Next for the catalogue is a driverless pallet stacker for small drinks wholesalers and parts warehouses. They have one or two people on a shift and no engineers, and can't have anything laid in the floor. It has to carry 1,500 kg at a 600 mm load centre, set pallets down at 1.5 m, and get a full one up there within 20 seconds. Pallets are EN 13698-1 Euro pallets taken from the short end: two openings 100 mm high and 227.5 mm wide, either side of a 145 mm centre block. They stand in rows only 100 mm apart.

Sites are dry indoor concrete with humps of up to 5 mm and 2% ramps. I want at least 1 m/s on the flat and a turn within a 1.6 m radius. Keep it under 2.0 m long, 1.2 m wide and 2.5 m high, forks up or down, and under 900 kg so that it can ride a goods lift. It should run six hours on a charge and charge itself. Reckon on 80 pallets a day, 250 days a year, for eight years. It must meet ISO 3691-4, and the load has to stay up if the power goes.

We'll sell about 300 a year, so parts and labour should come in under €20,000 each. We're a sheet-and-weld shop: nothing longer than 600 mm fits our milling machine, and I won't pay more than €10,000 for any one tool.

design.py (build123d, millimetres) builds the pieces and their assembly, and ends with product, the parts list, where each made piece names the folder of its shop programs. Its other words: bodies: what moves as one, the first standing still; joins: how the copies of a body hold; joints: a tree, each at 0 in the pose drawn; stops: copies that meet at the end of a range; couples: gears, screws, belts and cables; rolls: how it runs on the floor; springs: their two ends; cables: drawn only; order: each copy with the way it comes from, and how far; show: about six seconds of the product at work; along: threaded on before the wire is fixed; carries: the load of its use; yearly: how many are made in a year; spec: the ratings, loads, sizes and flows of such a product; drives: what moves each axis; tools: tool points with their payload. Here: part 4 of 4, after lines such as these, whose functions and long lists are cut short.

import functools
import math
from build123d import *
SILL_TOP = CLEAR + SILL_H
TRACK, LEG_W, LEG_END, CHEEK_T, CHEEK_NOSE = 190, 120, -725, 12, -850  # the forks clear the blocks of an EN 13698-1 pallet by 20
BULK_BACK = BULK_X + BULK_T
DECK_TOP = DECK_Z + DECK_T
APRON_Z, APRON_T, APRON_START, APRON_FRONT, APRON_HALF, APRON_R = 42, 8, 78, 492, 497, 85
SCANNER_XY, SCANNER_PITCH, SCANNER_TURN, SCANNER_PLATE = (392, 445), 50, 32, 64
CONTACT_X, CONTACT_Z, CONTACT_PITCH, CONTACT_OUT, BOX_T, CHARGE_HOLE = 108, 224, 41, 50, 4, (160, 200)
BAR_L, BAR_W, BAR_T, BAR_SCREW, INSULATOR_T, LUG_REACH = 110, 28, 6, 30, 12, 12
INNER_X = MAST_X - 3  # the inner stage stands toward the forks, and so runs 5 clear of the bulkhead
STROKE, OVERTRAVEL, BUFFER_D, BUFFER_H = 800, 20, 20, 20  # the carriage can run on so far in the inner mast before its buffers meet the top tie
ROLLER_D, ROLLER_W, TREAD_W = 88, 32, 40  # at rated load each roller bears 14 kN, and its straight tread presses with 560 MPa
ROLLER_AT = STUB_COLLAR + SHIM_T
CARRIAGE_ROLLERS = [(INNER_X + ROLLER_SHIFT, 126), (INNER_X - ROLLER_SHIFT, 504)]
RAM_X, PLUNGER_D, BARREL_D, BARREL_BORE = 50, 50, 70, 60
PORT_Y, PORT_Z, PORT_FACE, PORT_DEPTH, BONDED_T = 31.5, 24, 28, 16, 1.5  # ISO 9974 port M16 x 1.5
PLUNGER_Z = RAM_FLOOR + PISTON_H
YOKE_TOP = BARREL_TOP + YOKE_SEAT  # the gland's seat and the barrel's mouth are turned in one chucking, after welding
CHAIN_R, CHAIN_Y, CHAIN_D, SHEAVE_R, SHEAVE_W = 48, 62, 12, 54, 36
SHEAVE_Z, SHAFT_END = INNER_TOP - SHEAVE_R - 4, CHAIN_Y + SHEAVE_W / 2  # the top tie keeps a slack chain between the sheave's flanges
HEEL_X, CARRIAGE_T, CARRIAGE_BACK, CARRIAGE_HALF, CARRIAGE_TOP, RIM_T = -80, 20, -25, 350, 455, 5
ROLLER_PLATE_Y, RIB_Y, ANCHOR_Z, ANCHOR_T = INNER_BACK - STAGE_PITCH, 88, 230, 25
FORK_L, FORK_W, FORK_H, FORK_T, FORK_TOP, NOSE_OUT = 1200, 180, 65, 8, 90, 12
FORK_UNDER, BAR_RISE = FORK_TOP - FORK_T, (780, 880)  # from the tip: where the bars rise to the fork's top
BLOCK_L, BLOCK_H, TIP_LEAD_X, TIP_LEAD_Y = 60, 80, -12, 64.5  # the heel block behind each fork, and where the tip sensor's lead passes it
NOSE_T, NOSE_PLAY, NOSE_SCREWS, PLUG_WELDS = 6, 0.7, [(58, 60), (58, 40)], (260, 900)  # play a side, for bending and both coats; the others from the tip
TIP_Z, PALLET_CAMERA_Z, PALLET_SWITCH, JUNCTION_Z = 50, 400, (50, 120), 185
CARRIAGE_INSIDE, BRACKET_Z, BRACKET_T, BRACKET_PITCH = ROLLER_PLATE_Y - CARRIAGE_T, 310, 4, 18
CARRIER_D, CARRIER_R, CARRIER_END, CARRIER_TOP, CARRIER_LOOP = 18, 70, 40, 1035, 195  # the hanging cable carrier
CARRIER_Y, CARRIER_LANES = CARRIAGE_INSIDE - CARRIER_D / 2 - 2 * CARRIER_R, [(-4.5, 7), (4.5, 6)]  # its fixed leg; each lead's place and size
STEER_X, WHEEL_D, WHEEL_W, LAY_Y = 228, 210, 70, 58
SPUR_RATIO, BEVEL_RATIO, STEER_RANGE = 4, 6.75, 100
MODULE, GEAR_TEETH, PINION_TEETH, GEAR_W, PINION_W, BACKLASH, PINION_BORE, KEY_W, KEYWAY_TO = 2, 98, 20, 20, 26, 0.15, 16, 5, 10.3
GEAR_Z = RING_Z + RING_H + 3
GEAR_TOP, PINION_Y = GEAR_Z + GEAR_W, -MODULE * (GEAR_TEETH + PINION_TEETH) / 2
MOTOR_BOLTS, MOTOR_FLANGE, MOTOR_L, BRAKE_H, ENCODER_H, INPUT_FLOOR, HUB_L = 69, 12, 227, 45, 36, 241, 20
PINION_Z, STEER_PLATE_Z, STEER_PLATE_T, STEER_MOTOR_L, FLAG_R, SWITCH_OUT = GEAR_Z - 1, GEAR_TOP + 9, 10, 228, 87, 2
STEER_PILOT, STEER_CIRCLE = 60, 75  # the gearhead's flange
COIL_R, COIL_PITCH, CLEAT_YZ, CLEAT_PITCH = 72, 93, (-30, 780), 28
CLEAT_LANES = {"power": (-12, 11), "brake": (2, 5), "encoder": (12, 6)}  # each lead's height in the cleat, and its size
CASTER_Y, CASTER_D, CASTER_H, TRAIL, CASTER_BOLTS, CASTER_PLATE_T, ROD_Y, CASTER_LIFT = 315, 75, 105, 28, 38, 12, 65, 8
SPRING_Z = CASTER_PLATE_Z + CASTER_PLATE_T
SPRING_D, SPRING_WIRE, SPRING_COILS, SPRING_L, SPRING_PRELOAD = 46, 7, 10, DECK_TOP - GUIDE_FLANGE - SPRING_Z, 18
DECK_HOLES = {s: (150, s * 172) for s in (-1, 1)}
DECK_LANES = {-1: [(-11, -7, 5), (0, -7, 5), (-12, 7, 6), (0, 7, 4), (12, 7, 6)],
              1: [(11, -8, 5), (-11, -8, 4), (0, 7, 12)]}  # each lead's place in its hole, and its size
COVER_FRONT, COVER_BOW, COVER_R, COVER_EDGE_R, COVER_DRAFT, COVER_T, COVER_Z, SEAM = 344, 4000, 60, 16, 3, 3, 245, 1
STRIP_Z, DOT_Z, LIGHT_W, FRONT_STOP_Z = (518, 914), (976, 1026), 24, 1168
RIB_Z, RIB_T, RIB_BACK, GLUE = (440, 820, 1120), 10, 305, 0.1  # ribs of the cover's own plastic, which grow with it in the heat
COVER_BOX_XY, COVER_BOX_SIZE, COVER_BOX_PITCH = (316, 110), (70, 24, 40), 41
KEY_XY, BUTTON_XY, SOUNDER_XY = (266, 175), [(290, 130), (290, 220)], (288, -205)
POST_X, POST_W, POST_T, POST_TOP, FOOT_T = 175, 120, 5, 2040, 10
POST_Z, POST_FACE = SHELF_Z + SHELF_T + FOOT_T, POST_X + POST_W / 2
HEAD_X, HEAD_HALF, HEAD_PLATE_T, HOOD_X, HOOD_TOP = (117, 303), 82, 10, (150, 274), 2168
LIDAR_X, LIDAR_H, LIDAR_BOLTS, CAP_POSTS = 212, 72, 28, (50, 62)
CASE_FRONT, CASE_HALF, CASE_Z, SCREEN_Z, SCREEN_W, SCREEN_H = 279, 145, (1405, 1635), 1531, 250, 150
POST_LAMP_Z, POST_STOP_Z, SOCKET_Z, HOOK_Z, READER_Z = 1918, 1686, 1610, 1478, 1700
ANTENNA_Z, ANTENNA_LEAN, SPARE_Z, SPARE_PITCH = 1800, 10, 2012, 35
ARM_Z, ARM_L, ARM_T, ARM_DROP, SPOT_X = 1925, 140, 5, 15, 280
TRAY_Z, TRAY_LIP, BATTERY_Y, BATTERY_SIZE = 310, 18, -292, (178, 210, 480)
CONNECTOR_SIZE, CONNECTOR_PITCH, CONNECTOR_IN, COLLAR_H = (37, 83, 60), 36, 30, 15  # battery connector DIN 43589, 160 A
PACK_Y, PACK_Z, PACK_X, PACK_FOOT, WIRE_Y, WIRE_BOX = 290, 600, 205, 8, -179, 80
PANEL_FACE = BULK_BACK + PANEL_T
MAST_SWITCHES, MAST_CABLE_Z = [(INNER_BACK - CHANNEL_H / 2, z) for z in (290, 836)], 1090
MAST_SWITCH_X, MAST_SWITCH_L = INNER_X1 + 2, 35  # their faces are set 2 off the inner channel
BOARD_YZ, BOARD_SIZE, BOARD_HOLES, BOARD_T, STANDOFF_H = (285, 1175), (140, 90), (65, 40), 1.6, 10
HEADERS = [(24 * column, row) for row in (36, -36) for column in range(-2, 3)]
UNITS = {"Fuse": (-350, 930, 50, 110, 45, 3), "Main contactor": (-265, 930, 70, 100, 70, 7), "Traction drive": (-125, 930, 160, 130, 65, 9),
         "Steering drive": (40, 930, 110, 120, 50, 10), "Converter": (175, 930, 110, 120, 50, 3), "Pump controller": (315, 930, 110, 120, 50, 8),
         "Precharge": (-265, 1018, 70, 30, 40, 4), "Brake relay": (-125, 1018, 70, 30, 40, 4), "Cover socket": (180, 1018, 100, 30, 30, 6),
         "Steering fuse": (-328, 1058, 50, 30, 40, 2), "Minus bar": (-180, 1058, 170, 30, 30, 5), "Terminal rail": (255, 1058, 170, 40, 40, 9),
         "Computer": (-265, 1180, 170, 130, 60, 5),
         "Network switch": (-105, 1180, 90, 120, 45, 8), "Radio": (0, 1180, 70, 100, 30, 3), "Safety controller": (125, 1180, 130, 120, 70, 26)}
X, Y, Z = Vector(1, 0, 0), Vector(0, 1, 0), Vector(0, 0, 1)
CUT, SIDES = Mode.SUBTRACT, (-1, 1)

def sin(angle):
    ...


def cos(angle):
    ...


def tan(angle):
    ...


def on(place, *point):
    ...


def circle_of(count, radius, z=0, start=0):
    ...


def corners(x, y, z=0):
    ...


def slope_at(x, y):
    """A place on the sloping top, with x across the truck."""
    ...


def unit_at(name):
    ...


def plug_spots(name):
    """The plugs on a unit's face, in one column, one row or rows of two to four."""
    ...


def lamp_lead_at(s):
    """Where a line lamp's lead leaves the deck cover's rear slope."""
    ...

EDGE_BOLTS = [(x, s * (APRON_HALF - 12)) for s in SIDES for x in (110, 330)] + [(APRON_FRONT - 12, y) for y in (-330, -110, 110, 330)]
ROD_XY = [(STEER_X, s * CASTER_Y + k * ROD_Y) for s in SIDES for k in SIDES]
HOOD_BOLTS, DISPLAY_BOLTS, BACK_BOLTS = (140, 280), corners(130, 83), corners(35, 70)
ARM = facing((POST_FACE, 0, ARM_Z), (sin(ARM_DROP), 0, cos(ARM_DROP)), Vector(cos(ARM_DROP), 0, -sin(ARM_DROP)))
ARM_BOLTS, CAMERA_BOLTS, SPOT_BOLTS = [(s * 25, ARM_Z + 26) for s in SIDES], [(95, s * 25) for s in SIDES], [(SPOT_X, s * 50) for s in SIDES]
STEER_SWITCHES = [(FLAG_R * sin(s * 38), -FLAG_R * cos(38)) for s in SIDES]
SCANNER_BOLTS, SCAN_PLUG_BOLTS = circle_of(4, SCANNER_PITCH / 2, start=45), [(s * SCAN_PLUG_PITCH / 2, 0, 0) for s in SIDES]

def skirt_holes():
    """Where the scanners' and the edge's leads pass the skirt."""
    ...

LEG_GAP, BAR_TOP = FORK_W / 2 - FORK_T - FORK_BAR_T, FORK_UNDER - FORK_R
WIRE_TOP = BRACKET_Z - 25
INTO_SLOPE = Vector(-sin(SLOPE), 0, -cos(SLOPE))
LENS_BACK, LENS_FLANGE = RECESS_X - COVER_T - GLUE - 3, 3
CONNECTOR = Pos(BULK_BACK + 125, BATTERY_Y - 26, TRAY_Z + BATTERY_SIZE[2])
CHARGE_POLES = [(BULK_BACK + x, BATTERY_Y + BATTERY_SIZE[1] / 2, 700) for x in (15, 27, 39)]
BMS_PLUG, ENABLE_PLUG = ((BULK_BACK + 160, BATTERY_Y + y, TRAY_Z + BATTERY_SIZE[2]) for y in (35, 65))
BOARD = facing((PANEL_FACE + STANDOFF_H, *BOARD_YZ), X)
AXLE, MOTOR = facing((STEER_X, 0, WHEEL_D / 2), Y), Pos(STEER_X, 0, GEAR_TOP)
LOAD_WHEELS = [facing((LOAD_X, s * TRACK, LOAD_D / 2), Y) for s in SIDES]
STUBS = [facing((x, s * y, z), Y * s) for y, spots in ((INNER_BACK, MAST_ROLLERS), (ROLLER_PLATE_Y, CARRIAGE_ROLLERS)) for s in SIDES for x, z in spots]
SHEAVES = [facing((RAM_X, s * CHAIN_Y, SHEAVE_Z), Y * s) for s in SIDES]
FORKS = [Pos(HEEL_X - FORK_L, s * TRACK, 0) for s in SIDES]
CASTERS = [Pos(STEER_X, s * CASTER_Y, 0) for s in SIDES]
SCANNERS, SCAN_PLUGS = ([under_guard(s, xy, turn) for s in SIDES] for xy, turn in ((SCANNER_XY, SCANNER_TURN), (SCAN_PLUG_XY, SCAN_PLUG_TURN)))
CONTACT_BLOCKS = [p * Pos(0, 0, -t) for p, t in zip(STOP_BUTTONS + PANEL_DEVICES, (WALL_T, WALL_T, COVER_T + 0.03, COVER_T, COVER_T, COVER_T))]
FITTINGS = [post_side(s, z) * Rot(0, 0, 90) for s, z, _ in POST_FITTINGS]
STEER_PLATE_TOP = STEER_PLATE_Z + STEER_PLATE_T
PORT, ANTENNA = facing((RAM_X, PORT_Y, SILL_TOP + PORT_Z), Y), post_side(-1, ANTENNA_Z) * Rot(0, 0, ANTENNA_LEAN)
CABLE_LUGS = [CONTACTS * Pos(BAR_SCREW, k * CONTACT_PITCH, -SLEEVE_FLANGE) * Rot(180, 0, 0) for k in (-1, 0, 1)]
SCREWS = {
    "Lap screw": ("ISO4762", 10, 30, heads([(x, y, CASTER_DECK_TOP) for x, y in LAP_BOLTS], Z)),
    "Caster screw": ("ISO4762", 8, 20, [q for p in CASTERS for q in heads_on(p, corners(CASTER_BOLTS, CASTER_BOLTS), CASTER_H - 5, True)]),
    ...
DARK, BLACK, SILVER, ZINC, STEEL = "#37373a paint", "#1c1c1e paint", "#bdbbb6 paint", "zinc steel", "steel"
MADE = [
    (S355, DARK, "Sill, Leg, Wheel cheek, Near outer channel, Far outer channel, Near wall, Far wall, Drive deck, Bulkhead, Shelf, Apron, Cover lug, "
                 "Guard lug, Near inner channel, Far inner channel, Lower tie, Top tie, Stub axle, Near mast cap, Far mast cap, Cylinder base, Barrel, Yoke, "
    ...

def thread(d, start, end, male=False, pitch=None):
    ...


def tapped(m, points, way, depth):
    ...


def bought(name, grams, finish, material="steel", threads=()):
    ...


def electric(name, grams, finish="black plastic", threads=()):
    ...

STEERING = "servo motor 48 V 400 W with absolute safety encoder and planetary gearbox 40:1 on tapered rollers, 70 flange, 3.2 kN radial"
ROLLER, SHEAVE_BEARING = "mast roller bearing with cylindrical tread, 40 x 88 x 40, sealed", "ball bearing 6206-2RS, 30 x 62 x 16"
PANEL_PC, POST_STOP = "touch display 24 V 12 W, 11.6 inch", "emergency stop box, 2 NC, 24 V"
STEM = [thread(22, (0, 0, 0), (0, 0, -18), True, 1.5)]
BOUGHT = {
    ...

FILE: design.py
    "Motor encoder": electric("hollow-shaft sine-cosine safety encoder 5 V, 2048 lines", 220),
    "Cable cleat": bought("cable cleat for three leads", 60, "black plastic", "PA6"),
    "Steering motor": bought(STEERING, 3000, BLACK, "aluminium", tapped(5, circle_of(4, STEER_CIRCLE / 2, start=45), Z, 10)),
    "Steering shaft": bought(STEERING, 200, STEEL, threads=tapped(5, [(0, 0, 0.5)], Z, 13)),
    "Pinion washer": bought("large washer DIN 440 5.5 x 18 x 2", 3, ZINC),
    "Steering switch": bought("inductive sensor M8, 24 V", 20, "chrome", "brass", [thread(8, (0, 0, 0), (0, 0, STEER_PLATE_T + SWITCH_OUT), True, 1)]),
    "Mast switch": bought("inductive safety sensor M12, 24 V", 30, "chrome", "brass", [thread(12, (0, 0, 0), (0, 0, BULK_BACK - MAST_SWITCH_X), True, 1)]),
    "Tip sensor": bought("photoelectric sensor M18, 24 V", 50, "chrome", "brass", [thread(18, (0, 0, 0), (0, 0, NOSE_T), True, 1)]),
    "Pallet switch": bought("photoelectric sensor M18 with background suppression, 24 V", 50, "chrome", "brass", [thread(18, (0, 0, 0), (0, 0, CARRIAGE_T), True, 1)]),
    "Roller inner": bought(ROLLER, 220, STEEL), "Roller outer": bought(ROLLER, 1120, STEEL), "Sheave bearing inner": bought(SHEAVE_BEARING, 70, STEEL),
    "Sheave bearing outer": bought(SHEAVE_BEARING, 130, STEEL),
    "Eye bolt": bought("lifting eye bolt grade 8, M12 x 18, 1,000 kg", 170, ZINC, threads=[thread(12, (0, 0, 0), (0, 0, -18), True)]),
    "Grease plug": bought("blanking plug 25", 4, "#d2ccc8 rubber", "rubber EPDM"),
    "Gland O ring": {"bought": "ORING 57x3", "material": "rubber NBR"}, "Rod bush": bought("PTFE-lined dry bush ISO 3547 50 x 55 x 20", 62, "bronze", "bronze"),
    "Wiper": bought("metal-cased rod wiper 50 x 58 x 6", 4, "blue rubber", "TPU"),
    "Guide band": bought("bronze-filled PTFE guide band 15 x 1.5, cut from the roll", 12, "#6b4a2b plastic", "PTFE") | {"flexible": True},
    "Piston seal": bought("piston seal 52 x 60 x 8", 5, "blue rubber", "TPU"), "Sealing washer": bought("bonded sealing washer 16.7 x 24 x 1.5", 3, ZINC),
    "Breather": bought("sintered breather M8 x 1", 7, "brass", "brass", [thread(8, (0, 0, 0), (0, 0, -4), True, 1)]),
    "Burst valve": bought("hose burst valve M16 x 1.5, 250 bar", 80, ZINC, threads=[thread(16, (0, 0, 0), (0, 0, -13.5), True, 1.5)]),
    "Chain anchor": bought("leaf chain anchor M16 for LH0846", 200, ZINC, threads=[thread(16, (0, 0, 24), (0, 0, -46), True)]), "Anchor nut": {"bought": "ISO4032 M16"},
    "Contact nut": {"bought": "ISO4032 M6", "material": "brass", "finish": "brass"},
    "Contact washer": bought("conical spring washer DIN 6796 6.4 x 14 x 1.5", 1.5, ZINC, "spring steel"),  # drawn pressed flat
    "Height encoder": electric("draw-wire encoder 24 V, 3 m, CANopen", 700),
    "Wire eye": bought("draw-wire end stud M6", 8, ZINC, threads=[thread(6, (0, 0, 0), (0, 0, 12), True)]),
    "Pallet camera": electric("depth camera 24 V 6 W", 250), "Junction box": electric("sensor junction box 24 V, 4 ports, with multi-core trunk", 200),
    "Carrier end": bought("cable carrier end fitting with strain relief", 30, "black plastic", "PA6"),
    "Scanner plug": electric("M12 connection block 24 V", 40, threads=tapped(4, SCAN_PLUG_BOLTS, -Z, 8)),
    "Cover box": electric("junction box 24 V, 6 ports, with plug-in harness", 150), "Cover socket": electric("latching socket 24 V, 16 poles, with terminals", 120),
    "Antenna": electric("Wi-Fi rod antenna, M10 x 1 stud", 40, "white plastic", [thread(10, (0, 0, 0), (0, 0, -POST_T), True, 1)]),
    "Safety edge": bought("pressure-sensitive safety edge on aluminium carrier, 24 V", 3200, "#252527 rubber", "aluminium",
                          tapped(6, [(x, y, APRON_Z) for x, y in EDGE_BOLTS], -Z, 10)),
    "Safety scanner": bought("safety laser scanner 24 V 4 W, 270 degrees", 670, "black plastic", "aluminium", tapped(5, SCANNER_BOLTS, -Z, 10)),
    "Battery": bought("lithium iron phosphate battery 51.2 V 60 Ah with BMS protection, thermistor, output contactor with enable input, DIN 43589 socket "
                      "and switched, fused charging port", 36000, "#2f4f7f paint"),
    "Battery plug": electric("battery connector plug DIN 43589, two poles, 160 A 80 V, touch-proof, with handle", 420, "grey plastic"),
    "Power pack": bought("hydraulic power pack, motor 48 V 2.2 kW, 3.2 cm3 pump, check and relief valves, pressure-compensated proportional lowering valve "
                         "with poppet seat, 7 bar pressure switch, 5 l tank", 19000, "#55585c paint"),
    "Fuse": electric("fuse block 80 V, 150 A and 15 A", 200), "Steering fuse": electric("fuse 30 A 80 V in its holder", 60),
    "Main contactor": electric("contactor 48 V 150 A, coil 24 V", 600),
    "Precharge": electric("precharge relay 48 V with 22 ohm resistor, coil 24 V", 120),
    "Brake relay": electric("safety relay 24 V 6 A, PL d, two force-guided contacts in series, feedback contact and varistor", 130, "#e3c21c plastic"),
    "Pump controller": bought("pump motor controller 48 V 80 A, 150 A peak, CANopen, with STO and 24 V logic supply", 900, "aluminium", "aluminium"),
    "Traction drive": bought("servo drive 48 V 40 A, 120 A peak, with STO, brake output and 24 V logic supply", 1500, "aluminium", "aluminium"),
    "Steering drive": bought("servo drive 48 V 12 A, 36 A peak, with STO and 24 V logic supply", 700, "aluminium", "aluminium"),
    "Converter": bought("DC converter 48 V to 24 V 15 A", 800, "aluminium", "aluminium"), "Minus bar": electric("insulated busbar 150 A", 300),
    "Terminal rail": electric("fused terminal block 24 V", 250, "grey plastic"),
    "Computer": bought("navigation computer 24 V 35 W with inertial sensor", 1600, BLACK, "aluminium"),
    "Network switch": electric("Ethernet switch 24 V 5 W, 8 ports with power", 450, "#3a5a8c plastic"),
    "Radio": electric("Wi-Fi client 24 V 5 W with antenna socket", 300, "grey plastic"),
    "Safety controller": electric("safety controller 24 V 12 W with speed and position monitor for two encoders", 800, "#e3c21c plastic"),
    **{f"{name} grommet": bought(f"cable grommet {size}", grams, "black rubber", "rubber EPDM") for name, size, grams in (
        ("Skirt", "20 x 3", 2), ("Deck", "12 x 2, split, one lead", 1), ("Post", "16 x 5, split, one lead", 2), ("Wall", "40 x 6", 4), ("Shelf", "80 x 10", 10),
        ("Lamp", "14 x 10", 1),
        ("Mast", "24 x 14, split, two leads", 8), ("Near entry", "40 x 15, split, five leads", 25), ("Far entry", "40 x 15, split, three leads", 25))},
    "Standoff": bought("hexagon standoff M3 x 10", 2, "brass", "brass",
                       [thread(3, (0, 0, 0), (0, 0, -7)), thread(3, (0, 0, -STANDOFF_H), (0, 0, -STANDOFF_H - 5), True)]),
    "Lidar": bought("navigation lidar 24 V 8 W, 360 degrees", 500, "#5a2a22 plastic", "aluminium", tapped(4, corners(LIDAR_BOLTS, LIDAR_BOLTS), Z, 10)),
    "Obstacle camera": bought("depth camera 24 V 8 W", 400, "black plastic", "aluminium", tapped(4, [(x, y, 0) for x, y in CAMERA_BOLTS], -Z, 10)),
    "Spot lamp": bought("LED warning spot 24 V 6 W", 350, "#7a2c22 paint", "aluminium"),
    "Status lamp": electric("LED status lamp 24 V 2 W", 90, "#55c898 plastic"), "Stop box": electric(POST_STOP, 120, "#e8e0d0 plastic"),
    "Box button": electric(POST_STOP, 30, "#d0261e plastic"),
    "Pendant socket": electric("panel socket with plug, 8 poles, 24 V", 70, "#8a8a8a plastic"), "Pendant": electric("hand pendant 24 V in its holster", 400),
    "Card reader": electric("card reader 24 V 1 W", 60, "grey plastic"),
    "Display": bought(PANEL_PC, 1300, "#4a4a4c paint", "aluminium", tapped(4, DISPLAY_BOLTS, Z, 7)), "Screen": bought(PANEL_PC, 140, "#d3d8dc plastic", "glass"),
    "Clinch nut": {"bought": "CLINCH M5"},
    "Near line lamp": electric("LED red line lamp 24 V 6 W, left foot", 380, "#b02830 plastic"),
    "Far line lamp": electric("LED red line lamp 24 V 6 W, right foot", 380, "#b02830 plastic"),
    "LED strip": electric("self-adhesive LED strip 24 V 5 W", 30, "white plastic"),
    "Sounder": electric("voice sounder 24 V 5 W", 200, threads=tapped(4, [(s * 70, 0, 0) for s in SIDES], -Z, 10)),
    "Stop button": electric("emergency stop head, 40 mushroom for a 22 hole", 35, "#d0261e plastic", STEM),
    "Key switch": electric("key switch head for a 22 hole", 45, threads=STEM),
    "Push button": electric("illuminated push button head for a 22 hole", 20, "white plastic", STEM),
    "Contact block": electric("switch contact block 24 V 3 A, two poles, with ring nut", 40, threads=[thread(22, (0, 0, 0), (0, 0, -17), pitch=1.5)]),
}
BRIGHT = ("Cover screw", "Nose screw", "Hook screw", "Sounder screw", "Scanner screw", "Lug screw", "Plug screw", "Spare screw")
PIECES = {
    **{name: {"folder": name.lower().replace(" ", "_"), "material": material, "finish": finish} for material, finish, names in MADE for name in names.split(", ")},
    **BOUGHT,
    **{name: {"bought": f"{kind} M{m}x{length}", "finish": ZINC if name in BRIGHT else "blackened steel"} for name, (kind, m, length, _) in SCREWS.items()},
}
PIECES["Contact screw"] |= {"material": "brass", "finish": "silver"}  # they carry the charging current


def some(name, *numbers):
    return [f"{name}-{k}" for k in numbers]


def one(names):
    return [f"{name}-1" for name in names.split(", ")]


def upto(name, last, first=1):
    return some(name, *range(first, last + 1))


def all_screws(names):
    return [copy for name in names.split(", ") for copy in upto(name, len(SCREWS[name][3]))]


def hinge(name, carrier, at, axis, **more):
    return {"name": name, "type": "hinge", "on": carrier, "moves": name, "at": list(at), "axis": list(axis), **more}

def slide(name, carrier, at, travel):
    return {"name": name, "type": "slide", "on": carrier, "moves": name, "at": list(at), "axis": [0, 0, 1], "range": [0, travel]}


def rollers(first, last):
    return [copy for name in ("Stub axle", "Roller shim", "Roller inner", "Thrust pad", "Pad screw") for copy in upto(name, last, first)]


HANDS = ((1, "near"), (2, "far"))
BODIES = {
    "chassis": ["Sill-1"],
    "steering": one("Slewing inner, Gearbox case, Ring gear, Motor stator, Brake, Motor encoder")
                + all_screws("Gear screw, Flag screw, Motor screw, Brake screw, Encoder screw"),
    "traction": one("Gearbox output, Drive hub, Drive tyre") + all_screws("Wheel screw"), "layshaft": one("Gearbox layshaft"),
    "rotor": one("Motor rotor, Gearbox input, Brake hub, Brake circlip"),
    "pinion": one("Steering shaft, Pinion, Pinion washer, Pinion screw"),
    "mast": one("Near inner channel, Far inner channel, Lower tie, Top tie, Plunger, Piston, Piston seal, Guide band, Sealing washer, Crosshead, Sheave shaft")
            + rollers(1, 4) + upto("Sheave spacer", 2) + upto("Sheave shim", 2)
            + upto("Sheave bearing inner", 4) + some("End washer", 5, 6) + upto("Crosshead washer", 2)
            + all_screws("Tie screw, Crosshead screw, Piston screw, Plunger screw, Shaft screw, Sheave screw"),
    "carriage": one("Carriage plate, Carriage rim, Anchor plate, Pallet camera, Junction box, Wire bracket, Wire eye, Carrier end")
                + rollers(5, 8) + upto("Buffer", 4) + some("Chain anchor", 3, 4)
                + [copy for name in ("Carriage rib", "Heel block", "Roller plate", "Fork", "Fork bar", "Mirrored fork bar", "Fork nose", "Tip sensor", "Pallet switch")
                   for copy in upto(name, 2)]
                + upto("Anchor nut", 8, 5) + all_screws("Nose screw, Heel screw, Carriage screw"),
    **{f"roller {k}": some("Roller outer", k) for k in range(1, 9)},
}
JOINTS = [
    hinge("steering", "chassis", (STEER_X, 0, DECK_TOP), Z, range=[-STEER_RANGE, STEER_RANGE]), hinge("traction", "steering", AXLE.position, Y),
    hinge("layshaft", "steering", (STEER_X, LAY_Y, 225), Z), hinge("rotor", "steering", MOTOR.position, Z), hinge("pinion", "chassis", (STEER_X, PINION_Y, GEAR_Z), Z),
    slide("mast", "chassis", (RAM_X, 0, PLUNGER_Z), STROKE), slide("carriage", "mast", (INNER_X, 0, CARRIAGE_ROLLERS[0][1]), STROKE),
    *[hinge(f"roller {k + 1}", "mast" if k < 4 else "carriage", on(p, 0, 0, ROLLER_AT + ROLLER_W / 2), Y) for k, p in enumerate(STUBS)],
]
# MAG: full-penetration butt welds at the legs' roots, the outer channels' rear flanges, the forks' roots (their toes ground) and the barrel's base;
# plug welds and stitches along the fork bars, which are welded without a break where they rise; else fillets
JOINS = [[a, b, "weld"] for a, others in (
    ("Sill-1", upto("Leg", 2) + one("Near outer channel, Far outer channel, Near wall, Far wall") + upto("Foot gusset", 2)), ("Leg-1", some("Wheel cheek", 1, 2)),
    ("Leg-2", some("Wheel cheek", 3, 4)),
    ("Near wall-1", one("Near outer channel, Foot gusset, Caster deck, Bulkhead, Shelf, Apron, Skirt, Contact box, Guard lug") + upto("Cover lug", 3)),
    ("Far wall-1", one("Far outer channel, Bulkhead, Shelf, Apron, Skirt") + upto("Cover lug", 6, 4) + ["Foot gusset-2", "Caster deck-2", "Guard lug-2"]),
    ("Caster deck-1", some("Foot gusset", 1)), ("Caster deck-2", some("Foot gusset", 2)),
    ("Bulkhead-1", one("Shelf") + upto("Caster deck", 2)), ("Skirt-1", one("Apron") + upto("Guard lug", 2)),
    ("Near inner channel-1", one("Lower tie") + some("Stub axle", 1, 2)), ("Far inner channel-1", one("Lower tie") + some("Stub axle", 3, 4)),
    ("Carriage plate-1", one("Carriage rim, Anchor plate")
     + [copy for name in ("Carriage rib", "Heel block", "Roller plate", "Fork", "Fork bar", "Mirrored fork bar") for copy in upto(name, 2)]),
    ("Anchor plate-1", upto("Carriage rib", 2)),
    ("Roller plate-1", one("Fork bar, Heel block")), ("Carriage rib-1", one("Mirrored fork bar, Heel block")),
    ("Carriage rib-2", ["Fork bar-2", "Heel block-2"]), ("Roller plate-2", ["Mirrored fork bar-2", "Heel block-2"]),
    *[(f"{name}-{k}", [f"Fork bar-{k}", f"Mirrored fork bar-{k}"]) for name in ("Fork", "Heel block") for k in (1, 2)],
    ("Fork-1", some("Heel block", 1)), ("Fork-2", some("Heel block", 2)), ("Roller plate-1", some("Stub axle", 5, 6)), ("Roller plate-2", some("Stub axle", 7, 8)),
    ("Barrel-1", one("Cylinder base, Yoke")), ("Post-1", one("Post foot, Head plate")))
    for b in others]
JOINS += [[f"{inner}-{k}", f"{outer}-{(k + 1) // 2}", "press"] for inner, outer, count in (("Caster guide", "Caster deck", 4), ("Caster bush", "Caster guide", 8))
          for k in range(1, count + 1)]
JOINS += [["Spring pin-1", "Wheel cheek-1", "press"], ["Spring pin-2", "Wheel cheek-4", "press"], ["Wiper-1", "Gland-1", "press"],
          ["Rod bush-1", "Gland-1", "press"], ["Battery plug-1", "Battery-1", "press"], *[[copy, "Drive deck-1", "press"] for copy in upto("Deck pin", 2)],
          ["LED strip-1", "Light lens-1", "glue"], ["Brake circlip-1", "Motor rotor-1", "snap"]]
JOINS += [[f"{hand.title()} entry grommet-1", f"Caster deck-{k}", "press"] for k, hand in HANDS] + [["Mast grommet-1", "Bulkhead-1", "press"]]
JOINS += [[copy, "Front cover-1", "glue"] for copy in one("Light lens") + upto("Cover rib", 3)]
SPRINGS, COUPLES, STOPS = [], [
    {"follows": "layshaft", "drive": "traction", "ratio": BEVEL_RATIO, "between": one("Gearbox layshaft, Gearbox output"), "unit": True},
    {"follows": "rotor", "drive": "layshaft", "ratio": -SPUR_RATIO, "between": one("Gearbox input, Gearbox layshaft"), "unit": True},
    {"follows": "pinion", "drive": "steering", "ratio": -GEAR_TEETH / PINION_TEETH, "between": one("Pinion, Ring gear")},
    {"follows": "carriage", "drive": "mast", "ratio": 1, "cable": True},  # two leaf chains over the sheaves
], [{"joint": "mast", "at": 0, "between": one("Piston, Cylinder base")}, {"joint": "mast", "at": STROKE, "between": one("Piston, Gland")}]
for k, hand in HANDS:
    pair, caster, Hand = (2 * k - 1, 2 * k), CASTERS[k - 1], hand.title()
    BODIES |= {f"{hand} load wheel": some("Load hub", k) + some("Load tyre", k) + some("Load bearing outer", *pair),
               f"{hand} sheave": some("Sheave", k) + some("Sheave bearing outer", *pair),
               f"{hand} suspension": some("Caster plate", k) + some("Caster shim", k) + some("Caster top", k) + upto("Caster screw", 4 * k, 4 * k - 3)
               + [copy for name in ("Caster rod", "Rod screw", "Stop screw", "End washer") for copy in some(name, *pair)],
               f"{hand} swivel": some("Caster fork", k), f"{hand} caster wheel": some("Caster wheel", k)}
    JOINTS += [hinge(f"{hand} load wheel", "chassis", LOAD_WHEELS[k - 1].position, Y), hinge(f"{hand} sheave", "mast", SHEAVES[k - 1].position, Y),
               slide(f"{hand} suspension", "chassis", on(caster, 0, 0, DECK_TOP), CASTER_LIFT),
               hinge(f"{hand} swivel", f"{hand} suspension", on(caster, 0, 0, 92), Z),
               hinge(f"{hand} caster wheel", f"{hand} swivel", on(caster, -TRAIL, 0, CASTER_D / 2), Y)]
    JOINS += [[copy, f"Load hub-{k}", "press"] for copy in some("Load bearing outer", *pair)] + [[f"Grease plug-{k}", f"{Hand} wall-1", "press"]]
    JOINS += [[copy, f"Sheave-{k}", "press"] for copy in some("Sheave bearing outer", *pair)]
    JOINS += [[copy, f"{Hand} deck cover-1", "press"] for copy in some("Clinch nut", *pair)]  # pressed in until the sheet flows into their groove
    SPRINGS += [{"copy": f"Caster spring-{n}", "from": ["chassis", [*ROD_XY[n - 1], SPRING_Z + SPRING_L]], "to": [f"{hand} suspension", [*ROD_XY[n - 1], SPRING_Z]]}
                for n in pair]
    STOPS += [{"joint": f"{hand} suspension", "at": 0, "between": [f"End washer-{2 * k}", f"Caster deck-{k}"]},
              {"joint": f"{hand} suspension", "at": CASTER_LIFT, "between": [f"Caster rod-{2 * k}", f"Caster guide-{2 * k}"]}]


def lead(d, colour, *points, bodies=(), bend=3.3):
    """A cable along straight runs, with bends of so many diameters. bodies: the body at each point; the chassis if none is given."""
    spots, through = [Vector(p) for p in points], []
    for k, spot in enumerate(spots):
        body = bodies[min(k, len(bodies) - 1)] if bodies else "chassis"
        come, go = (spot - spots[k - 1] if k else spots[1] - spot).normalized(), (spots[k + 1] - spot if k + 1 < len(spots) else spot - spots[k - 1]).normalized()
        back = bend * d * tan(come.get_angle(go) / 2)
        through += [(body, spot - come * back, come), (body, spot + go * back, go)] if back > 0.5 else [(body, spot, go)]
    return {"d": d, "finish": colour if " " in colour else f"{colour} rubber",
            "through": [[body, [round(v, 1) for v in p], [round(v, 3) for v in way]] for body, p, way in through]}


def plug(name, k, x):
    """From a plug on the panel out to the plane in which its cable runs."""
    end = on(unit_at(name), *plug_spots(name)[k]) + X * 8
    return [end, Vector(x, end.Y, end.Z)]


def terminal(k, x):
    """From a header on the I/O board out to that plane."""
    end = on(BOARD, *HEADERS[k], BOARD_T)
    return [end, Vector(x, end.Y, end.Z)]


def link(d, colour, a, b):
    return lead(d, colour, *a, *b[::-1])


def up_post(k, start, *end):
    """Through the shelf and up inside the post, each cable in its own lane."""
    x, y, _ = circle_of(12, 27)[k]
    return [*start, (start[-1].X, 1.5 * y, 1228), (POST_X + x, y, 1258), (POST_X + x, y, Vector(end[0]).Z - 45), *end]


def lane(s, k):
    return DECK_HOLES[s][0] + DECK_LANES[s][k][0], DECK_HOLES[s][1] + DECK_LANES[s][k][1]


def under_deck(s, k, start, *end):
    """Down beside the drive and through the deck."""
    x, y = lane(s, k)
    return [*start, (start[-1].X, y, 860), (x, y, 760), (x, y, Vector(end[0]).Z), *end]


def behind(place, depth=40):
    return [on(place, 0, 0, -depth - 25), on(place, 0, 0, -depth)]


def over_sheave(y):
    arc = [["mast", [round(RAM_X + CHAIN_R * cos(a), 1), y, round(SHEAVE_Z + CHAIN_R * sin(a), 1)], [round(-sin(a), 3), 0, round(cos(a), 3)]] for a in range(0, 181, 30)]
    return {"d": CHAIN_D, "finish": "blackened steel", "through": [["chassis", [RAM_X + CHAIN_R, y, YOKE_TOP + 54], [0, 0, 1]], *arc,
                                                                   ["carriage", [RAM_X - CHAIN_R, y, ANCHOR_Z + ANCHOR_T + 54], [0, 0, -1]]]}


def passing(body, point, way):
    return [body, [round(v, 1) for v in point], [round(v, 3) + 0 for v in Vector(way).normalized()]]


def hanging(x):
    """Down from the carrier's fixed end and up to the carriage. The bend hangs free, and rises half as far as the carriage, as the mast does."""
    bend = [passing("mast", (x, CARRIER_Y + CARRIER_R * (1 - cos(a)), CARRIER_LOOP - CARRIER_R * sin(a)), (0, sin(a), -cos(a))) for a in range(0, 181, 30)]
    return [passing("chassis", (x, CARRIER_Y, CARRIER_TOP - CARRIER_END / 2), -Z), *bend,
            passing("carriage", (x, CARRIER_Y + 2 * CARRIER_R, BRACKET_Z - CARRIER_END / 2), Z)]


def to_carriage(k, colour, start, over, *end):
    """Through the bulkhead and the cable carrier, then across behind the carriage at the height over."""
    (dx, d), y = CARRIER_LANES[k], CARRIER_Y + 2 * CARRIER_R
    x, z = RAM_X + dx, MAST_CABLE_Z - dx
    fixed = lead(d, colour, *start, (start[-1].X, 60, z), (PANEL_FACE + 25, 60, z), (PANEL_FACE + 25, CARRIER_Y, z), (x, CARRIER_Y, z),
                 (x, CARRIER_Y, CARRIER_TOP))
    moving = lead(d, colour, (x, y, BRACKET_Z), (x, y, over), (-14, y - 35, over), *end, bodies=["carriage"])
    return fixed | {"through": fixed["through"] + hanging(x) + moving["through"]}


def to_motor(name, colour, start, last, end, way):
    """From the cleat it falls round the steering axis in a free coil of over two turns, which opens and closes by an eighth at full lock.
    last: the angle at which it leaves the coil."""
    (dz, d), (y, z), first = CLEAT_LANES[name], CLEAT_YZ, 900
    run = lead(d, colour, *start, (STEER_X - COIL_R, y - 55, z + dz), (STEER_X - COIL_R, y + 12, z + dz))
    coil = [passing("chassis" if a > 540 else "steering", (STEER_X + COIL_R * cos(a), COIL_R * sin(a), z + dz - COIL_PITCH * (first - a) / 360),
                    (sin(a), -cos(a), -COIL_PITCH / (2 * math.pi * COIL_R))) for a in range(first - 45, last - 1, -45)]
    return run | {"through": run["through"] + coil + [passing("steering", on(MOTOR, *end), way)]}


def to_box(start, x, y, z):
    """From a device on the cover to the box under the top rib."""
    return lead(4, "grey", *start, (x, COVER_BOX_XY[1] + y, RIB_Z[-1] - z), (COVER_BOX_XY[0] - COVER_BOX_SIZE[1] / 2, COVER_BOX_XY[1] + y, RIB_Z[-1] - z))


PACK, SCAN_HOLE, STEER_TOP = Pos(PACK_X, PACK_Y, PACK_Z), skirt_holes(), STEER_PLATE_TOP + STEER_MOTOR_L
BATTERY_LEADS = [on(CONNECTOR, 0, s * CONNECTOR_PITCH / 2, CONNECTOR_SIZE[2]) for s in SIDES]
# Supply: the key switch closes the battery's own contactor through its enable input, which the battery feeds itself; with the key off the whole truck is dead.
# The battery then gives 48 V through its two-pole plug, which is pulled for all work on the electrics, to the fuse block and the minus bar.
# The fuse block's 150 A way feeds the main contactor, and that the traction drive (40 A, 120 A peak), the steering drive (12 A, 36 A peak, behind its own 30 A fuse)
# and the pump controller (60 A). The precharge relay fills their capacitors, and only then passes the contactor's coil current.
# The charging bars are dead until the battery sees the pilot.
# The 15 A way feeds the converter. It gives 24 V, 15 A to the fused terminal rail, and from there to computer, switch, radio,
# safety controller, I/O board and the logic of all three drives. All 24 V cables carry both poles; neither pole touches the chassis.
# Traction drive: motor, and the brake (24 V, 1 A) through the brake relay. Two outputs of the safety controller hold that relay's two contacts shut, and it reads
# them back; when it drops either, the brake closes whatever the drive does.
# Steering drive: motor and both end switches. Pump controller: the pump's speed, and so the lift's.
# Computer: height encoder, battery and the CAN line. Network switch: lidar, both cameras, display and card reader, with their power.
# I/O board: lamps, sounder and, pulse-width modulated, the lowering valve. The cover's devices meet in its box, whose looped harness plugs into the cover socket.
# On that board the valve's lead ends in a Micro-Fit plug and the supply's in a Mini-Fit Jr; lamps and sounder have JST VH plugs, all with one pin-out.
# Safety controller: stop buttons, push buttons, edge, scanners, pendant, mast switches, tip sensors, pallet switches, pressure switch, and the traction and
# steering encoders, which it passes on to their drives. It picks the scanners' fields by speed and steering angle, and holds the truck to 0.3 m/s forks first or
# above the lower mast switch. Under 7 bar the forks have landed, and it shuts the lowering valve before the chains go slack.
# Scanners, edge and tip sensors stop the truck on a ramp, then by STO and the brake relay; the stop buttons drop those and the main contactor at once.
# Every stop cuts the lowering valve.
CABLES = [
    *[over_sheave(s * CHAIN_Y) for s in SIDES],
    {"d": CARRIER_D, "finish": "black plastic", "through": hanging(RAM_X)},
    to_carriage(0, "black", plug("Safety controller", 14, 236), 365, (-14, 130, 365), (-14, 130, JUNCTION_Z + 20), (-14, 20, JUNCTION_Z + 20), (-38, 20, JUNCTION_Z + 20)),
    to_carriage(1, "green", plug("Network switch", 0, 226), PALLET_CAMERA_Z, (-14, 20, PALLET_CAMERA_Z), (-38, 20, PALLET_CAMERA_Z)),
    lead(1, "zinc steel", (RAM_X, WIRE_Y, SILL_TOP + WIRE_BOX + 12), (RAM_X, WIRE_Y, WIRE_TOP - 14), bodies=["chassis", "carriage"]),
    lead(12, "black", on(PACK, -40, -80, 0), on(PACK, -40, -150, 0), (*lane(1, 2), 400), (*lane(1, 2), SILL_TOP + PORT_Z), (RAM_X, 150, SILL_TOP + PORT_Z),
         on(PORT, 0, 0, BONDED_T + 30), bend=4.2),  # hose, 250 bar
    # 48 V
    lead(9, "red", BATTERY_LEADS[0], BATTERY_LEADS[0] + Z * 6, *plug("Fuse", 0, BATTERY_LEADS[0].X)[::-1]),
    lead(9, "black", BATTERY_LEADS[1], BATTERY_LEADS[1] + Z * 30, *plug("Minus bar", 0, BATTERY_LEADS[1].X)[::-1]),
    link(9, "red", plug("Fuse", 2, 270), plug("Main contactor", 0, 270)), link(8, "red", plug("Main contactor", 3, 262), plug("Traction drive", 5, 262)),
    link(8, "black", plug("Minus bar", 2, 240), plug("Traction drive", 4, 240)),
    link(8, "red", plug("Main contactor", 2, 282), plug("Steering fuse", 0, 282)), link(5, "red", plug("Steering fuse", 1, 292), plug("Steering drive", 0, 292)),
    link(5, "black", plug("Minus bar", 3, 250), plug("Steering drive", 4, 250)),
    link(8, "red", plug("Main contactor", 1, 300), plug("Pump controller", 4, 300)), link(8, "black", plug("Minus bar", 4, 262), plug("Pump controller", 5, 262)),
    link(3, "red", plug("Main contactor", 4, 222), plug("Precharge", 1, 222)), link(3, "red", plug("Main contactor", 5, 222), plug("Precharge", 3, 222)),
    *[lead(8, colour, *plug("Pump controller", k, PACK_X + 25), on(PACK, 25, y, 250), on(PACK, 25, y, 227)) for colour, k, y in (("black", 0, -25), ("red", 1, 25))],
    link(4, "red", plug("Fuse", 1, 308), plug("Converter", 0, 308)), link(4, "black", plug("Minus bar", 1, 274), plug("Converter", 1, 274)),
    *[lead(d, colour, pole, (*lane(-1, k + 2), pole[2]), (*lane(-1, k + 2), z), (CHARGE_HOLE[0], -400, z), (CHARGE_HOLE[0], -440, z), on(lug, -LUG_REACH, 0, 12))
      for k, (d, colour, pole, lug, z) in enumerate(zip((6, 4, 6), ("black", "grey", "red"), CHARGE_POLES, CABLE_LUGS, [CHARGE_HOLE[1] + 10 * s for s in (-1, 0, 1)]))],
    # motors and valves
    to_motor("power", "orange", [*plug("Traction drive", 1, 245), (245, -145, CLEAT_YZ[1] - 12)], 135, (0, 70, MOTOR_L - 6), -Z),
    link(5, "black", plug("Traction drive", 2, 228), plug("Brake relay", 2, 228)),
    to_motor("brake", "black", [*plug("Brake relay", 3, 212), (212, -85, 990), (228, -105, 835)], 90, (48 * cos(60), 48 * sin(60), MOTOR_L + 36), (-cos(60), -sin(60), 0)),
    to_motor("encoder", "green", [*plug("Safety controller", 0, 232), (232, -70, 1000), (232, -70, 845)], 90, (29 * cos(30), 29 * sin(30), MOTOR_L + BRAKE_H + 12),
             (-cos(30), -sin(30), 0)),
    link(5, "green", plug("Safety controller", 8, 256), plug("Traction drive", 3, 256)), link(5, "green", plug("Safety controller", 9, 244), plug("Steering drive", 2, 244)),
    lead(7, "orange", *plug("Steering drive", 1, 224), (224, PINION_Y, 800), (216, PINION_Y, 700), (216, PINION_Y, STEER_TOP)),
    lead(5, "green", *plug("Safety controller", 1, 268), (268, PINION_Y, 820), (240, PINION_Y, 700), (240, PINION_Y, STEER_TOP)),
    *[lead(3, "grey", *plug("Steering drive", k, run), (run, -95, 800), (STEER_X + x, -95, 600), (STEER_X + x, -95, 420), (STEER_X + x, y, 380),
           (STEER_X + x, y, STEER_PLATE_Z - SWITCH_OUT + 40)) for k, run, (x, y) in zip((3, 7), (205, 280), STEER_SWITCHES)],
    lead(4, "grey", *terminal(5, 255), (255, 180, 860), on(PACK, 25, -145, 60), on(PACK, 25, -145, 0), on(PACK, 25, -122, 0)),
    lead(4, "grey", *plug("Safety controller", 3, PACK_X + 74), on(PACK, 74, -35, 150), on(PACK, 74, -35, 11)),
    # 24 V and data
    link(6, "blue", plug("Converter", 2, 222), plug("Terminal rail", 0, 222)), link(5, "blue", plug("Terminal rail", 8, 205), terminal(9, 205)),
    *[link(5, "blue", plug("Terminal rail", k, x), plug(name, n, x))
      for k, x, name, n in ((1, 246, "Computer", 2), (2, 254, "Network switch", 1), (3, 238, "Radio", 0), (4, 230, "Safety controller", 7),
                            (5, 286, "Traction drive", 8), (6, 214, "Steering drive", 9), (7, 214, "Pump controller", 7))],
    link(5, "green", plug("Computer", 4, 215), plug("Network switch", 6, 215)), link(5, "green", plug("Network switch", 3, 205), plug("Radio", 1, 205)),
    link(5, "violet", plug("Computer", 1, 228), plug("Traction drive", 6, 228)), link(5, "violet", plug("Traction drive", 7, 220), plug("Steering drive", 5, 220)),
    link(5, "violet", plug("Steering drive", 6, 234), plug("Pump controller", 2, 234)),
    link(5, "violet", plug("Pump controller", 6, 224), plug("Safety controller", 15, 224)), link(5, "violet", plug("Safety controller", 19, 224), terminal(0, 224)),
    lead(4, "violet", *plug("Computer", 3, BMS_PLUG[0]), (*BMS_PLUG[:2], 900), Vector(BMS_PLUG) + Z * 14),
    lead(4, "grey", *plug("Cover socket", 1, 296), (296, -190, 1018), (*ENABLE_PLUG[:2], 880), Vector(ENABLE_PLUG) + Z * 14),  # from the key switch
    *[link(4, "yellow", plug("Safety controller", k, x), plug(name, n, x))
      for k, x, name, n in ((12, 250, "Traction drive", 0), (13, 238, "Steering drive", 8), (2, 250, "Pump controller", 3), (16, 266, "Precharge", 2),
                            (24, 274, "Brake relay", 0), (25, 282, "Brake relay", 1))],
    link(4, "yellow", plug("Precharge", 0, 230), plug("Main contactor", 6, 230)),
    # below the deck
    lead(5, "black", *under_deck(-1, 0, plug("Computer", 0, 236), (RAM_X + WIRE_BOX / 2, WIRE_Y, SILL_TOP + 30))),
    *[lead(5, "black", *under_deck(s, k, plug("Safety controller", n, x), (290, s * 195, 225), on(hole, 0, 0, -35), on(hole, 0, 0, 18),
                                   (345, s * 300, 150), on(socket, -19, 0, -15)))
      for s, k, n, x, hole, socket in zip(SIDES, (1, 0), (4, 5), (278, 242), SCAN_HOLE, SCAN_PLUGS)],
    *[lead(5, "black", on(socket, 0, 10 * s, -15), on(socket, 0, 20 * s, -15), (SCANNER_XY[0] - 3, s * (SCANNER_XY[1] - 42), 150)) for s, socket in zip(SIDES, SCAN_PLUGS)],
    lead(4, "black", *under_deck(1, 1, plug("Safety controller", 6, 260), (290, 180, 210), on(SCAN_HOLE[1], 0, 0, -35) - Z * 5,
                                 on(SCAN_HOLE[1], 0, 0, 25) - Z * 5, (385, 215, 54), (APRON_FRONT + 1, 215, 54))),
    *[lead(4, "grey", *plug("Safety controller", n, x), (x, 385, 845), (175, 385, z + (40 if z < 800 else 5)), (175, y, z), (MAST_SWITCH_X + MAST_SWITCH_L, y, z))
      for n, x, (y, z) in zip((17, 18), (272, 266), MAST_SWITCHES)],
    # walls, cover and lamps
    *[lead(4, "yellow", *plug("Safety controller", n, 260), (260, s * 340, 1255), *behind(place)) for n, s, place in zip((20, 23), SIDES, CONTACT_BLOCKS)],
    *[link(4, colour, start, plug("Cover socket", k, start[-1].X)) for k, colour, start in (
        (0, "yellow", plug("Safety controller", 10, 221)), (2, "grey", plug("Safety controller", 11, 228)),
        (3, "grey", terminal(6, 196)), (4, "grey", terminal(7, 190)))],
    lead(9, "grey", *plug("Cover socket", 5, COVER_BOX_XY[0]), (COVER_BOX_XY[0], plug("Cover socket", 5, 0)[0].Y, 850), (*COVER_BOX_XY, 850),
         (*COVER_BOX_XY, RIB_Z[-1] - COVER_BOX_SIZE[2])),  # with its loop let out, the cover stands 400 mm off
    to_box(behind(CONTACT_BLOCKS[2])[::-1], 272, -24, 12), to_box([*behind(slope_at(*SOUNDER_XY), 28 + COVER_T)[::-1], (288, -140, 1215)], 288, -8, 12),
    *[to_box([on(place, 0, 0, -40), on(place, 0, 0, -55), (x, place.position.Y, 1195)], x, y, z)
      for place, x, y, z in zip(CONTACT_BLOCKS[3:], (280, 286, 286), (24, 8, 24), (12, 12, 28))],
    to_box([(LENS_BACK - 3, 0, DOT_Z[1]), (LENS_BACK - 3, 0, 1050), (286, 30, 1075)], 286, -24, 28),
    *[lead(4, "black", *terminal(n, 212), (212, s * 330, 1268), (145, s * 400, 1268), (145, s * 400, 1335), on(lamp_lead_at(s), 0, 0, -16), on(lamp_lead_at(s), 0, 0, 14),
           (116, s * 400, 1391)) for s, n in ((-1, 3), (1, 4))],
    # post
    *[lead(5, "green", *up_post(k, plug("Network switch", n, x), *end)) for k, n, x, end in (
        (0, 7, 222, [(LIDAR_X, 0, 2130), (LIDAR_X, 0, HOOD_TOP)]), (1, 5, 230, [(200, 0, SCREEN_Z), (CASE_FRONT - 26, 0, SCREEN_Z)]),
        (11, 4, 238, [(200, 0, ARM_Z - 30), (262, 0, ARM_Z - 30), on(ARM, 55, 0, -18)]))],
    lead(4, "green", *up_post(10, plug("Network switch", 2, 212), (200, 0, READER_Z), (POST_FACE, 0, READER_Z))),
    lead(3, "black", *up_post(5, plug("Radio", 2, 185), (POST_X, -30, ANTENNA_Z), on(ANTENNA, 0, 0, -POST_T))),
    *[lead(4, "grey", *up_post(k, terminal(n, x), *end)) for k, n, x, end in (
        (8, 1, 240, [(POST_X, -30, POST_LAMP_Z), FITTINGS[0].position]), (4, 2, 232, [(POST_X, 30, POST_LAMP_Z), FITTINGS[1].position]),
        (2, 8, 248, [(195, 10, 2085), (SPOT_X, 0, 2085), (SPOT_X, 0, POST_TOP)]))],
    *[lead(4, "yellow", *up_post(k, plug("Safety controller", n, 226), (POST_X, -30, place.position.Z), place.position))
      for k, n, place in ((7, 22, FITTINGS[2]), (6, 21, FITTINGS[3]))],
    lead(7, "black", on(FITTINGS[3], 0, 0, 34), on(FITTINGS[3], 0, 0, 80), (POST_X + 8, -78, 1520), (215, -100, 1440), (262, -190, 1322), (300, -300, 1276),
         (296, -392, 1279), (175, -400, 1393), (165, -330, 1415),
         (190, -170, 1450), (225, -152, CASE_Z[1] + 7), (262, -100, CASE_Z[1] + 7), (262, 78, CASE_Z[1] + 7), (POST_X + 32, 78, CASE_Z[1] + 7)),  # the pendant's lead
    # carriage: the tip sensors' leads go down through the heel blocks, and lie along and then on the inner fork bars, clear of the legs
    *[lead(4, "grey", (-38, s * 42, JUNCTION_Z), (TIP_LEAD_X + 2, s * 42, JUNCTION_Z), *[(TIP_LEAD_X + 2, s * (TRACK - TIP_LEAD_Y), z) for z in (JUNCTION_Z, BAR_TOP + 7)],
           *[on(fork, x, -s * y, z) for x, y, z in ((BAR_RISE[0], TIP_LEAD_Y, BAR_TOP + 7), (BAR_RISE[0] - 50, 74, BAR_TOP + 4), (260, 74, BAR_TOP + 4),
                                                    (180, 50, BAR_TOP + 4), (110, 0, TIP_Z), (50, 0, TIP_Z))], bodies=["carriage"])
      for s, fork in zip(SIDES, FORKS)],
    *[lead(4, "grey", (-38, s * 22, JUNCTION_Z - 12), (-20, s * 22, JUNCTION_Z - 12), (-20, s * PALLET_SWITCH[0], PALLET_SWITCH[1]),
           (-38, s * PALLET_SWITCH[0], PALLET_SWITCH[1]), bodies=["carriage"]) for s in SIDES],
]


# ---- Order of assembly
def put(pieces, way=None, travel=0, *further):
    step = {"put": one(pieces) if isinstance(pieces, str) and pieces[0] != "@" else [pieces] if isinstance(pieces, str) else pieces}
    if further:
        return step | {"path": [list(way * travel), *map(list, further)]}
    return step | ({"from": [round(v, 4) + 0 for v in way], "travel": travel} if way else {})


def drive(name, *numbers, clear=0):
    """Drives these screws, or all of that name; those that point the same way go in one step. clear: how far off its seat a screw is brought in from the front."""
    _, _, length, places = SCREWS[name]
    ways = {}
    for k in numbers or range(1, len(places) + 1):
        ways.setdefault(tuple(round(v, 4) + 0 for v in on(places[k - 1], 0, 0, 1) - places[k - 1].position), []).append(f"{name}-{k}")
    return [put(group, Vector(way), clear, OUT) if clear else put(group, Vector(way), length + 3) for way, group in ways.items()]


def group(name, *steps):
    return {"group": name, "steps": list(steps)}


def both(name, travel, first=1, each=1):
    """The near copies come from the near side, the far ones from the far side."""
    return [put(upto(name, first + k * each + each - 1, first + k * each), Y * s, travel) for k, s in enumerate(SIDES)]


def bearing(name, k, way, travel):
    return put([f"{name} inner-{k}", f"{name} outer-{k}"], way, travel)


def fit_rollers(first):
    return [*both("Roller shim", 30, first, 2), *[bearing("Roller", first + k, Y * SIDES[k // 2], 40) for k in range(4)], *both("Thrust pad", 20, first, 2),
            *drive("Pad screw", *range(first, first + 4))]


OUT = X * 450
ORDER = [
    put("Sill"), put(upto("Leg", 2), -X, 50), put(upto("Wheel cheek", 4), -X, 50), put("Near outer channel, Far outer channel", Z, 50), put("Near wall", -Y, 50),
    put("Far wall", Y, 50),
    put(upto("Foot gusset", 2), X, 150), put(upto("Caster deck", 2), X, 200), put("Bulkhead", X, 300), put("Shelf", X, 200), put(upto("Cover lug", 6), X, 80),
    put("Apron", X, 300), put("Skirt", X, 150), *both("Guard lug", 50), put("Contact box", -Y, 50),
    put("Drive deck", -Z, 260), put(upto("Deck pin", 2), Z, 35), *drive("Lap screw"),
    *[step for k, hand in HANDS for step in (
        group(f"{hand} load wheel", put(some("Load hub", k) + some("Load tyre", k)), bearing("Load bearing", 2 * k - 1, -Y, 30), put(some("Bearing spacer", k), Y, 70),
              bearing("Load bearing", 2 * k, Y, 30)),
        put(f"@{hand} load wheel", Z, 100), put(some("Wheel shim", 2 * k - 1, 2 * k), Z, 70), put(some("Load axle", k), Y * SIDES[k - 1], 130))],
        put(upto("Spring pin", 2), Z, 65),
    *[step for k in range(1, 5) for step in (
        group(f"guide {k}", put(some("Caster guide", k)), put(some("Caster bush", 2 * k - 1), -Z, 25), put(some("Caster bush", 2 * k), Z, 25)),
        put(f"@guide {k}", -Z, 255))],
    *[step for k, hand in HANDS for step in (
        group(f"{hand} caster", put(some("Caster plate", k)), put(some("Caster rod", 2 * k - 1, 2 * k), Z, 30), *drive("Rod screw", 2 * k - 1, 2 * k),
              put(some("Caster shim", k), -Z, 30), put([f"Caster {part}-{k}" for part in ("top", "fork", "wheel")], -Z, 30),
              *drive("Caster screw", *range(4 * k - 3, 4 * k + 1)), put(some("Caster spring", 2 * k - 1, 2 * k), Z, 160)), put(f"@{hand} caster", -Z, 285))],
    put(upto("End washer", 4), Z, 20, OUT), *drive("Stop screw"),
    put("Slewing outer, Slewing inner", Z, 20, OUT), *drive("Ring screw", clear=45),
    group("wheel drive", put("Gearbox case, Gearbox input, Gearbox layshaft, Gearbox output"), put("Drive hub, Drive tyre", -Y, 80), *drive("Wheel screw")),
    put("@wheel drive", -Z, 280),
    put("Ring gear", Z, 30, OUT), *drive("Gear screw"), *drive("Flag screw"), put(upto("Steering pillar", 3), Z, 70, OUT),
    group("steering unit", put("Steering plate"), put("Steering motor, Steering shaft", Z, 60), *drive("Steering screw"), put("Pinion", -Z, 30),
          put("Pinion washer", -Z, 10), *drive("Pinion screw"), put(upto("Steering switch", 2), Z, 30)),
    put("@steering unit", Z, 60, OUT), *drive("Pillar screw", clear=320),
    group("traction motor", put("Motor stator, Motor rotor"), put("Brake, Brake hub", Z, 80), *drive("Brake screw"), put("Brake circlip", Z, 60),
          put("Motor encoder", Z, 40), *drive("Encoder screw")),
    put("@traction motor", Z, 100, OUT), *drive("Motor screw", clear=340), put("Cable cleat", X, 200), *drive("Cleat screw"),
    put("Near entry grommet, Far entry grommet", Z, 30), put("Wall grommet", Y, 15), put(["Shelf grommet-1", *upto("Lamp grommet", 2)], Z, 20),
    put("Wheel guard", -X, 150), *drive("Shield screw"), put("Height encoder", -X, 120), *drive("Wire screw"), put(upto("Mast switch", 2), X, 30),
    *[put(some("Skirt grommet", k), on(hole, 0, 0, 1) - hole.position, 15) for k, hole in enumerate(SCAN_HOLE, 1)],
    group("inner mast", put("Near inner channel"), put("Lower tie", Y, 30), put("Far inner channel", Y, 30), *both("Stub axle", 30, 1, 2), *fit_rollers(1)),
    put("@inner mast", Z, 1300),

    group("carriage", put("Carriage plate"),
          *[step for k, hand in HANDS for step in (group(f"{hand} fork", put(some("Fork", k)), put([f"Fork bar-{k}", f"Mirrored fork bar-{k}"], -Z, 70)),
              put(f"@{hand} fork", -X, 110))],
          put(upto("Heel block", 2), X, 50), put(upto("Carriage rib", 2), X, 70), put("Anchor plate", X, 60), put("Carriage rim", X, 200),
          put(upto("Roller plate", 2), X, 70), *both("Stub axle", 30, 5, 2), *fit_rollers(5), put(upto("Buffer", 2), -Z, 15), put(upto("Buffer", 4, 3), Z, 15),
          put("Wire bracket", Y, 20), put("Carrier end", -Y, 20), *drive("Carriage screw"), put("Wire eye", -Z, 20),
          *[step for k, hand in HANDS for step in (group(f"{hand} nose", put(some("Fork nose", k)), put(some("Tip sensor", k), X, 90)), put(f"@{hand} nose", -X, 100))],
          *drive("Nose screw"),
          put(upto("Pallet switch", 2), X, 50), put("Pallet camera, Junction box", X, 50), *drive("Heel screw"),
          *[step for k in (3, 4) for step in (group(f"anchor {k}", put(some("Chain anchor", k)), put(some("Anchor nut", 2 * k - 1), -Z, 70)), put(f"@anchor {k}", Z, 60),
              put(some("Anchor nut", 2 * k), -Z, 30))]),
    put("@carriage", Z, 1350),
    group("cylinder", put("Cylinder base"), put("Barrel", Z, 30), put("Yoke", Z, 40), put(some("Sealing washer", 2), Y, 20), put("Burst valve, Breather", Y, 30),
          group("plunger", put("Plunger"), put("Piston", -Z, 30), put("Sealing washer", -Z, 30), *drive("Piston screw"), put("Piston seal", -Z, 30),
                put("Guide band") | {"in_place": "wound"}),
          put("@plunger", Z, 950),
          group("gland", put("Gland"), put("Rod bush", Z, 40), put("Wiper", Z, 20), put("Gland O ring", -Z, 85)), put("@gland", Z, 240), *drive("Gland screw"),
          *[step for k in (1, 2) for step in (group(f"anchor {k}", put(some("Chain anchor", k)), put(some("Anchor nut", 2 * k - 1), -Z, 70)), put(f"@anchor {k}", Z, 60),
              put(some("Anchor nut", 2 * k), -Z, 30))],
          put("Crosshead", Z, 50), *drive("Plunger screw"), put("Sheave shaft", Y, 130), *drive("Shaft screw"), *both("Sheave spacer", 60),
          *[step for k, hand in HANDS for step in (
              group(f"{hand} sheave", put(some("Sheave", k)), bearing("Sheave bearing", 2 * k - 1, Y * -SIDES[k - 1], 30),
                    put(some("Sheave shim", k), Y * SIDES[k - 1], 30), bearing("Sheave bearing", 2 * k, Y * SIDES[k - 1], 30)),
              put(f"@{hand} sheave", Y * SIDES[k - 1], 50))],
          *both("End washer", 20, 5), *drive("Sheave screw")),
    put("@cylinder", Z, 1300), *drive("Base screw"), *drive("Steady screw"),
    put("Carrier bracket", -X, 150), *drive("Carrier screw", 1, 2), put(some("Carrier end", 2), Y, 20, -X * 150), *drive("Carrier screw", 3, 4),
    group("post", put("Post foot"), put("Post", Z, 30), put("Head plate", Z, 30), put(upto("Post grommet", 2), X, 15), put("Camera arm, Display back", X, 60),
          *drive("Arm screw"), put("Obstacle camera", on(ARM, 1, 0, 0) - ARM.position, 120), *drive("Camera screw"),
          put("Spot lamp", X, 120), *drive("Spot screw"), put(["Status lamp-1", "Pendant socket-1"], -Y, 30), put("Stop box, Box button", -Y, 30),
          put(["Status lamp-2", "Pendant-1"], Y, 30), put("Card reader", X, 60),
          *drive("Fitting screw"), put("Cable hook", -Y, 30), *drive("Hook screw"), put("Antenna", -Y, 30), *drive("Spare screw")),
    put("@post", Z, 80), *drive("Foot screw"),
    *[step for k, hand in HANDS for step in (group(f"{hand} deck", put(f"{hand.title()} deck cover"), put(some("Clinch nut", 2 * k - 1, 2 * k), X, 10),
        put(some("Deck grommet", k), (Z - X).normalized(), 15)), put(f"@{hand} deck", X, 250))], *drive("Deck screw"),
    put("Top tie", Z, 60), *drive("Tie screw"),
    put(upto("Crosshead washer", 2), Z, 10), *drive("Crosshead screw"),
    put("Near mast cap, Far mast cap", Z, 30), *drive("Cap screw"), put(upto("Eye bolt", 2), Z, 30), put("Near line lamp", -Y, 80), put("Far line lamp", Y, 80),
    *drive("Lamp screw"), *both("Grease plug", 20),
    put("Battery tray", Z, 20, OUT), *drive("Battery screw", 1, 2), put("Battery", Z, TRAY_LIP + 2, OUT), *drive("Battery screw", 3, 4, clear=15),
    put("Power pack", X, 300), *drive("Pack screw"),
    group("panel", put("Panel"), put(", ".join(UNITS), X, 30), *drive("Unit screw"), put(upto("Standoff", 4), X, 20), put("IO board", X, 20), *drive("Board screw")),
    put("@panel", X, 300), *drive("Panel screw"), put("Mast grommet", X, 300), put("Battery plug", Z, CONNECTOR_IN + 5, OUT),
    *both("Stop button", 30), put(["Contact block-1"], Y, 15, OUT), put(["Contact block-2"], -Y, 15, OUT),
    group("contacts", put("Contact plate"), put(upto("Contact sleeve", 6), Y, 20), put(upto("Contact bar", 3), -Y, 20), *drive("Contact screw"),
          put(upto("Cable lug", 3), Y, 20), put(upto("Contact washer", 6), Y, 20), put(upto("Contact nut", 6), Y, 20)),
    put("@contacts", -Y, 40), *drive("Insulator screw"), put("Skirt hatch", X, 200), *drive("Hatch screw"),
    put("Safety edge", -Z, 40), *drive("Edge screw", clear=30), put(upto("Guard pillar", 2), Z, 20, OUT), *drive("Apron screw"),
    *[step for k, hand in HANDS for step in (group(f"{hand} guard", put(f"{hand.title()} guard"), put(some("Safety scanner", k), -Z, 50),
        put(some("Scanner plate", k), Z, 20), *drive("Scanner screw", *range(4 * k - 3, 4 * k + 1)), put(some("Scanner plug", k), -Z, 50),
        *drive("Plug screw", 2 * k - 1, 2 * k)), put(f"@{hand} guard", Z, 130))],
    *drive("Guard screw"), *drive("Lug screw"),
    group("cover", put("Front cover"), put("Light lens", -X, 100), put("LED strip", -X, 100), put(upto("Cover rib", 3), -X, 100),
          put("Cover box", -X, 100), *drive("Box screw"),
          put(["Stop button-3"], X, 30), put(["Contact block-3"], -X, 60),
          put(["Key switch-1", "Push button-1", "Push button-2"], -INTO_SLOPE, 30),
          put(upto("Contact block", 6, 4), INTO_SLOPE, 80), put("Sounder", INTO_SLOPE, 80), *drive("Sounder screw")),
    put("@cover", X, 300), *both("Cover washer", 10, 1, 3), *drive("Cover screw"), put("Chin", X, 150), *drive("Chin screw"),
    group("display", put("Display case"), put("Display, Screen", X, 40), *drive("Display screw")), put("@display", X, 100), *drive("Case screw"),
    group("head", put("Hood"), put("Lidar", Z, 20), put(upto("Cap pillar", 4), Z, 20), *drive("Lidar screw"), put("Lidar cap", Z, 20), *drive("Roof screw")),
    put("@head", Z, 40), *drive("Hood screw"),
]

PAYLOAD, LOAD_CENTRE = 1500, 600
product = {
    "name": "Driverless pallet stacker", "yearly": 300, "pieces": PIECES, "bodies": BODIES, "joins": JOINS, "joints": JOINTS, "stops": STOPS, "couples": COUPLES,
    "springs": SPRINGS, "cables": CABLES, "order": ORDER,
    "rolls": {"along": [1, 0, 0], "driven_by": "traction",
              "wheels": [["traction", "Drive tyre-1"],
                         *[[f"{hand} {joint}", f"{name}-{k}"] for k, hand in HANDS for joint, name in (("load wheel", "Load tyre"), ("caster wheel", "Caster wheel"))]]},
    # The mast's brake is hydraulic: without power the pack's check valve and the lowering valve's poppet hold it.
    "drives": [{"joint": "traction", "by": one("Motor stator, Motor rotor"), "rated": 115, "peak": 300, "speed": 665, "brake": True},
               {"joint": "steering", "by": one("Steering motor, Steering shaft"), "rated": 150, "peak": 300, "speed": 90},
               {"joint": "mast", "by": one("Barrel, Piston"), "rated": 37000, "peak": 42000, "speed": 50, "brake": True}],
    "tools": [{"on": "Fork-1", "at": [HEEL_X - LOAD_CENTRE, 0, FORK_TOP], "payload_kg": PAYLOAD}],
    "carries": [{"on": upto("Fork", 2), "newtons": PAYLOAD * 9.81}],
    "spec": {"size": [1800, 1050, 2250], "grams": 750000, "volts": 48, "run_hours": 6,
             "loads": [{"in": "Barrel-1", "bar": 150},
                       *[{"on": f"Fork-{k}", "newtons": PAYLOAD * 9.81 / 2, "way": [0, 0, -1], "at": [HEEL_X - LOAD_CENTRE, s * TRACK, FORK_TOP]}
                         for k, s in enumerate(SIDES, 1)]]},
    "show": [{"light": True, "seconds": 0.3}, {"move": {"traction": -380}, "seconds": 1.5}, {"move": {"mast": 480}, "seconds": 2},
             {"move": {"traction": 0}, "seconds": 1.2}, {"move": {"mast": 0, "steering": 90}, "seconds": 1.5}, {"move": {"steering": 0}, "seconds": 0.8}],
}
